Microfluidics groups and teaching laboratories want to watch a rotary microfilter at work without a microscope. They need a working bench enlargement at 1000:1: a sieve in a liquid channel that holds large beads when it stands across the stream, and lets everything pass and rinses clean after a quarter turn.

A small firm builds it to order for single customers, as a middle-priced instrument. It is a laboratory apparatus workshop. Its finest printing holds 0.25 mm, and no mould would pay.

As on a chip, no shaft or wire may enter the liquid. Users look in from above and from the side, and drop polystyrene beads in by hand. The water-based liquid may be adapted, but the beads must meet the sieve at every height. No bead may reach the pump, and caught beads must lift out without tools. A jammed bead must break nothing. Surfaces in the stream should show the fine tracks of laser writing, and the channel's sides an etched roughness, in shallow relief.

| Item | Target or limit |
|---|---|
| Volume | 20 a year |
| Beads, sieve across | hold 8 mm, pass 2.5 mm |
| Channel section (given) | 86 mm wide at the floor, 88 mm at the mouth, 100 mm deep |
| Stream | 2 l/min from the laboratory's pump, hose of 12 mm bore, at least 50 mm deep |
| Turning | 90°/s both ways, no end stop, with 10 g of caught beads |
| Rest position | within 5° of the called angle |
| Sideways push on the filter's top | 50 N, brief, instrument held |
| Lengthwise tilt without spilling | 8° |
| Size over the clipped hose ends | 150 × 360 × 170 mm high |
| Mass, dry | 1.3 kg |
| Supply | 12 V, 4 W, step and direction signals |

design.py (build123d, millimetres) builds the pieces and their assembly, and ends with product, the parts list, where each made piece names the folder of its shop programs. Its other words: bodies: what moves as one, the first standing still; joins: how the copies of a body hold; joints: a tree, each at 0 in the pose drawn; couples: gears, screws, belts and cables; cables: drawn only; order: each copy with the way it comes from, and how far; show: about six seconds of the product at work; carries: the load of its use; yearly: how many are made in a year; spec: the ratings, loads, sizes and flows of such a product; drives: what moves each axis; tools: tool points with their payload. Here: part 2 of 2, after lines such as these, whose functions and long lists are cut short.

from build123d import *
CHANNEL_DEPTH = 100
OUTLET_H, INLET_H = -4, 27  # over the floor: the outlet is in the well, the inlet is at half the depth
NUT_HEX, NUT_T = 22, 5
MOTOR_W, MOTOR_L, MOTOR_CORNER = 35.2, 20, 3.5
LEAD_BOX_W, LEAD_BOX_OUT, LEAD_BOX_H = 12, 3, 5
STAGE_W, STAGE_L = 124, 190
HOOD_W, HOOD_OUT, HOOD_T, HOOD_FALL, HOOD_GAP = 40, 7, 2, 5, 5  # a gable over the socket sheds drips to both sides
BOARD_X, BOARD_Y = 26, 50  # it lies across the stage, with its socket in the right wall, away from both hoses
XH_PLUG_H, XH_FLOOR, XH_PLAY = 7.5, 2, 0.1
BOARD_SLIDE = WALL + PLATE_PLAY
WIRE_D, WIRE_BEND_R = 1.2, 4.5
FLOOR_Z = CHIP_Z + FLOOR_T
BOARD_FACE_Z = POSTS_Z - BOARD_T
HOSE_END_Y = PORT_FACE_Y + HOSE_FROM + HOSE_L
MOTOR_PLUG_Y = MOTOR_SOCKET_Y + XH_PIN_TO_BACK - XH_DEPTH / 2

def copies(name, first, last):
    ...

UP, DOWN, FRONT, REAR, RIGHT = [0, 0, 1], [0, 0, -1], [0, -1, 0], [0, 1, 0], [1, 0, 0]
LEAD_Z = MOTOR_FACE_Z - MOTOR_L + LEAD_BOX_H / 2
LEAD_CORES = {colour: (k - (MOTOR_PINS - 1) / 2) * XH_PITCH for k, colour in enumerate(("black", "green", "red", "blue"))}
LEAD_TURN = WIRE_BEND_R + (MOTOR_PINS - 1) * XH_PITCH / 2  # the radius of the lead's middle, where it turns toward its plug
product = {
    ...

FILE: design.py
    # Electrics, all in the stage; no wire enters the chip
    #   12 V, 0.5 A: laboratory controller -> host socket 1 and 2 -> 0.75 A fuse -> diode -> DRV8825 driver
    #   5 V, 15 mA: regulator on the board -> the driver's mode pins and the Hall home switch
    #   Stepper, 0.25 A a winding: driver -> motor socket and plug -> the four cores below
    #   Enable, step, direction and home: host socket 3 to 6; with enable open the driver is off
    "cables": [
        {"d": WIRE_D, "finish": f"{colour} plastic", "through": [
            ["frame", [x, MOTOR_W / 2 + LEAD_BOX_OUT, LEAD_Z], REAR],
            ["frame", [x, BOARD_Y - LEAD_TURN, LEAD_Z], REAR],
            ["frame", [LEAD_TURN, BOARD_Y - x, LEAD_Z], RIGHT],
            ["frame", [BOARD_X + MOTOR_PLUG_Y, BOARD_Y - x, BOARD_FACE_Z - XH_FLOOR - XH_PLUG_H], UP]]}
        for colour, x in LEAD_CORES.items()
    ],
    "order": [
        {"put": ["Stage housing-1"]},
        {"put": copies("Insert", 1, 12), "from": DOWN, "travel": 45},
        {"put": copies("Insert", 13, 16), "from": UP, "travel": 10},
        {"group": "holder", "steps": [
            {"put": ["Magnet holder-1"]},
            {"put": copies("Field magnet", 1, 2), "from": UP, "travel": 15},
            {"put": ["Home magnet-1"], "from": DOWN, "travel": 10},
        ]},
        {"group": "magnet drive", "steps": [
            {"put": ["Stepper-1", "Stepper shaft-1"]},
            {"put": ["Motor plate-1"], "from": UP, "travel": 20},
            {"put": copies("Motor screw, thread lock", 1, 4), "from": UP, "travel": 20},
            {"put": ["@holder"], "from": UP, "travel": 20},
            {"put": ["Set screw, thread lock-1"], "from": FRONT, "travel": 30},
        ]},
        {"put": ["@magnet drive"], "from": DOWN, "travel": 50},
        {"put": copies("Motor screw, thread lock", 5, 8), "from": DOWN, "travel": 40},
        {"group": "board", "steps": [
            {"put": ["Driver board-1"]},
            {"put": ["Motor socket-1", "Host socket-1"], "from": DOWN, "travel": 15},
        ]},
        {"put": ["@board"], "path": [[-BOARD_SLIDE, 0, 0], [0, 0, -40]]},
        {"put": copies("Screw", 1, 4), "from": DOWN, "travel": 40},
        {"put": ["Motor plug-1"], "from": DOWN, "travel": 30},
        {"put": ["Bottom plate-1"], "from": DOWN, "travel": 15},
        {"put": copies("Screw", 5, 8), "from": DOWN, "travel": 15},
        {"put": copies("Rubber foot", 1, 4), "from": DOWN, "travel": 10},
        {"group": "sieve", "steps": [
            {"put": ["Sieve rotor-1"]},
            {"put": copies("Flux rod", 1, 2), "from": DOWN, "travel": 10},
        ]},
        {"group": "filter", "steps": [
            {"put": ["Stator-1"]},
            {"put": ["@sieve"], "from": UP, "travel": 70},
            {"put": ["Cap-1"], "from": UP, "travel": 15},
        ]},
        {"group": "outlet", "steps": [{"put": ["Port stub-1"]}, {"put": ["Port seal-1"], "from": REAR, "travel": 15}]},
        {"group": "inlet", "steps": [{"put": ["Port stub-2"]}, {"put": ["Port seal-2"], "from": FRONT, "travel": 15}]},
        {"group": "chip", "steps": [
            {"put": ["Channel-1"]},
            {"put": ["@outlet"], "from": FRONT, "travel": 20},
            {"put": ["Port nut-1"], "path": [[0, 2 * NUT_T, 0], [0, 0, 120]]},
            {"put": ["@inlet"], "from": REAR, "travel": 20},
            {"put": ["Port nut-2"], "path": [[0, -2 * NUT_T, 0], [0, 0, 120]]},
            {"put": ["@filter"], "from": UP, "travel": 110},
        ]},
        {"put": ["@chip"], "from": UP, "travel": 20},
        {"put": copies("Channel screw", 1, 4), "from": UP, "travel": 20},
        {"put": ["Bead basket-1", "Diffuser-1"], "from": UP, "travel": 120},
        {"put": ["Hose-1"], "from": FRONT, "travel": 30},
        {"put": ["Hose clip-1"], "from": FRONT, "travel": 40},
        {"put": ["Hose-2"], "from": REAR, "travel": 30},
        {"put": ["Hose clip-2"], "from": REAR, "travel": 40},
    ],
    "show": [
        {"move": {"swivel": 90}, "seconds": 1.5},  # passing: what was caught is rinsed away
        {"move": {"swivel": 90}, "seconds": 0.5},
        {"move": {"swivel": 180}, "seconds": 1.5},  # filtering, with the other face upstream
        {"move": {"swivel": 180}, "seconds": 0.5},
        {"move": {"swivel": 0}, "seconds": 2.5},
    ],
    "spec": {
        "size": [STAGE_W + HOOD_OUT, 2 * HOSE_END_Y, FLOOR_Z + CHANNEL_DEPTH],
        "grams": 1100,
        "volts": 12,
        "watts": 4,
        # A finger's push with the stage held. It gives 25 MPa at the neck and at the root, and is brief: resin creeps under a lasting 22
        "loads": [{"on": "Cap-1", "newtons": 50, "way": REAR}],
        "flows": [{"of": "water with 30 % PEG 6000", "bar": 0.007, "bore": 8,
                   "in": [0, HOSE_END_Y - 1, FLOOR_Z + INLET_H], "out": [0, 1 - HOSE_END_Y, FLOOR_Z + OUTLET_H]}],
    },
}
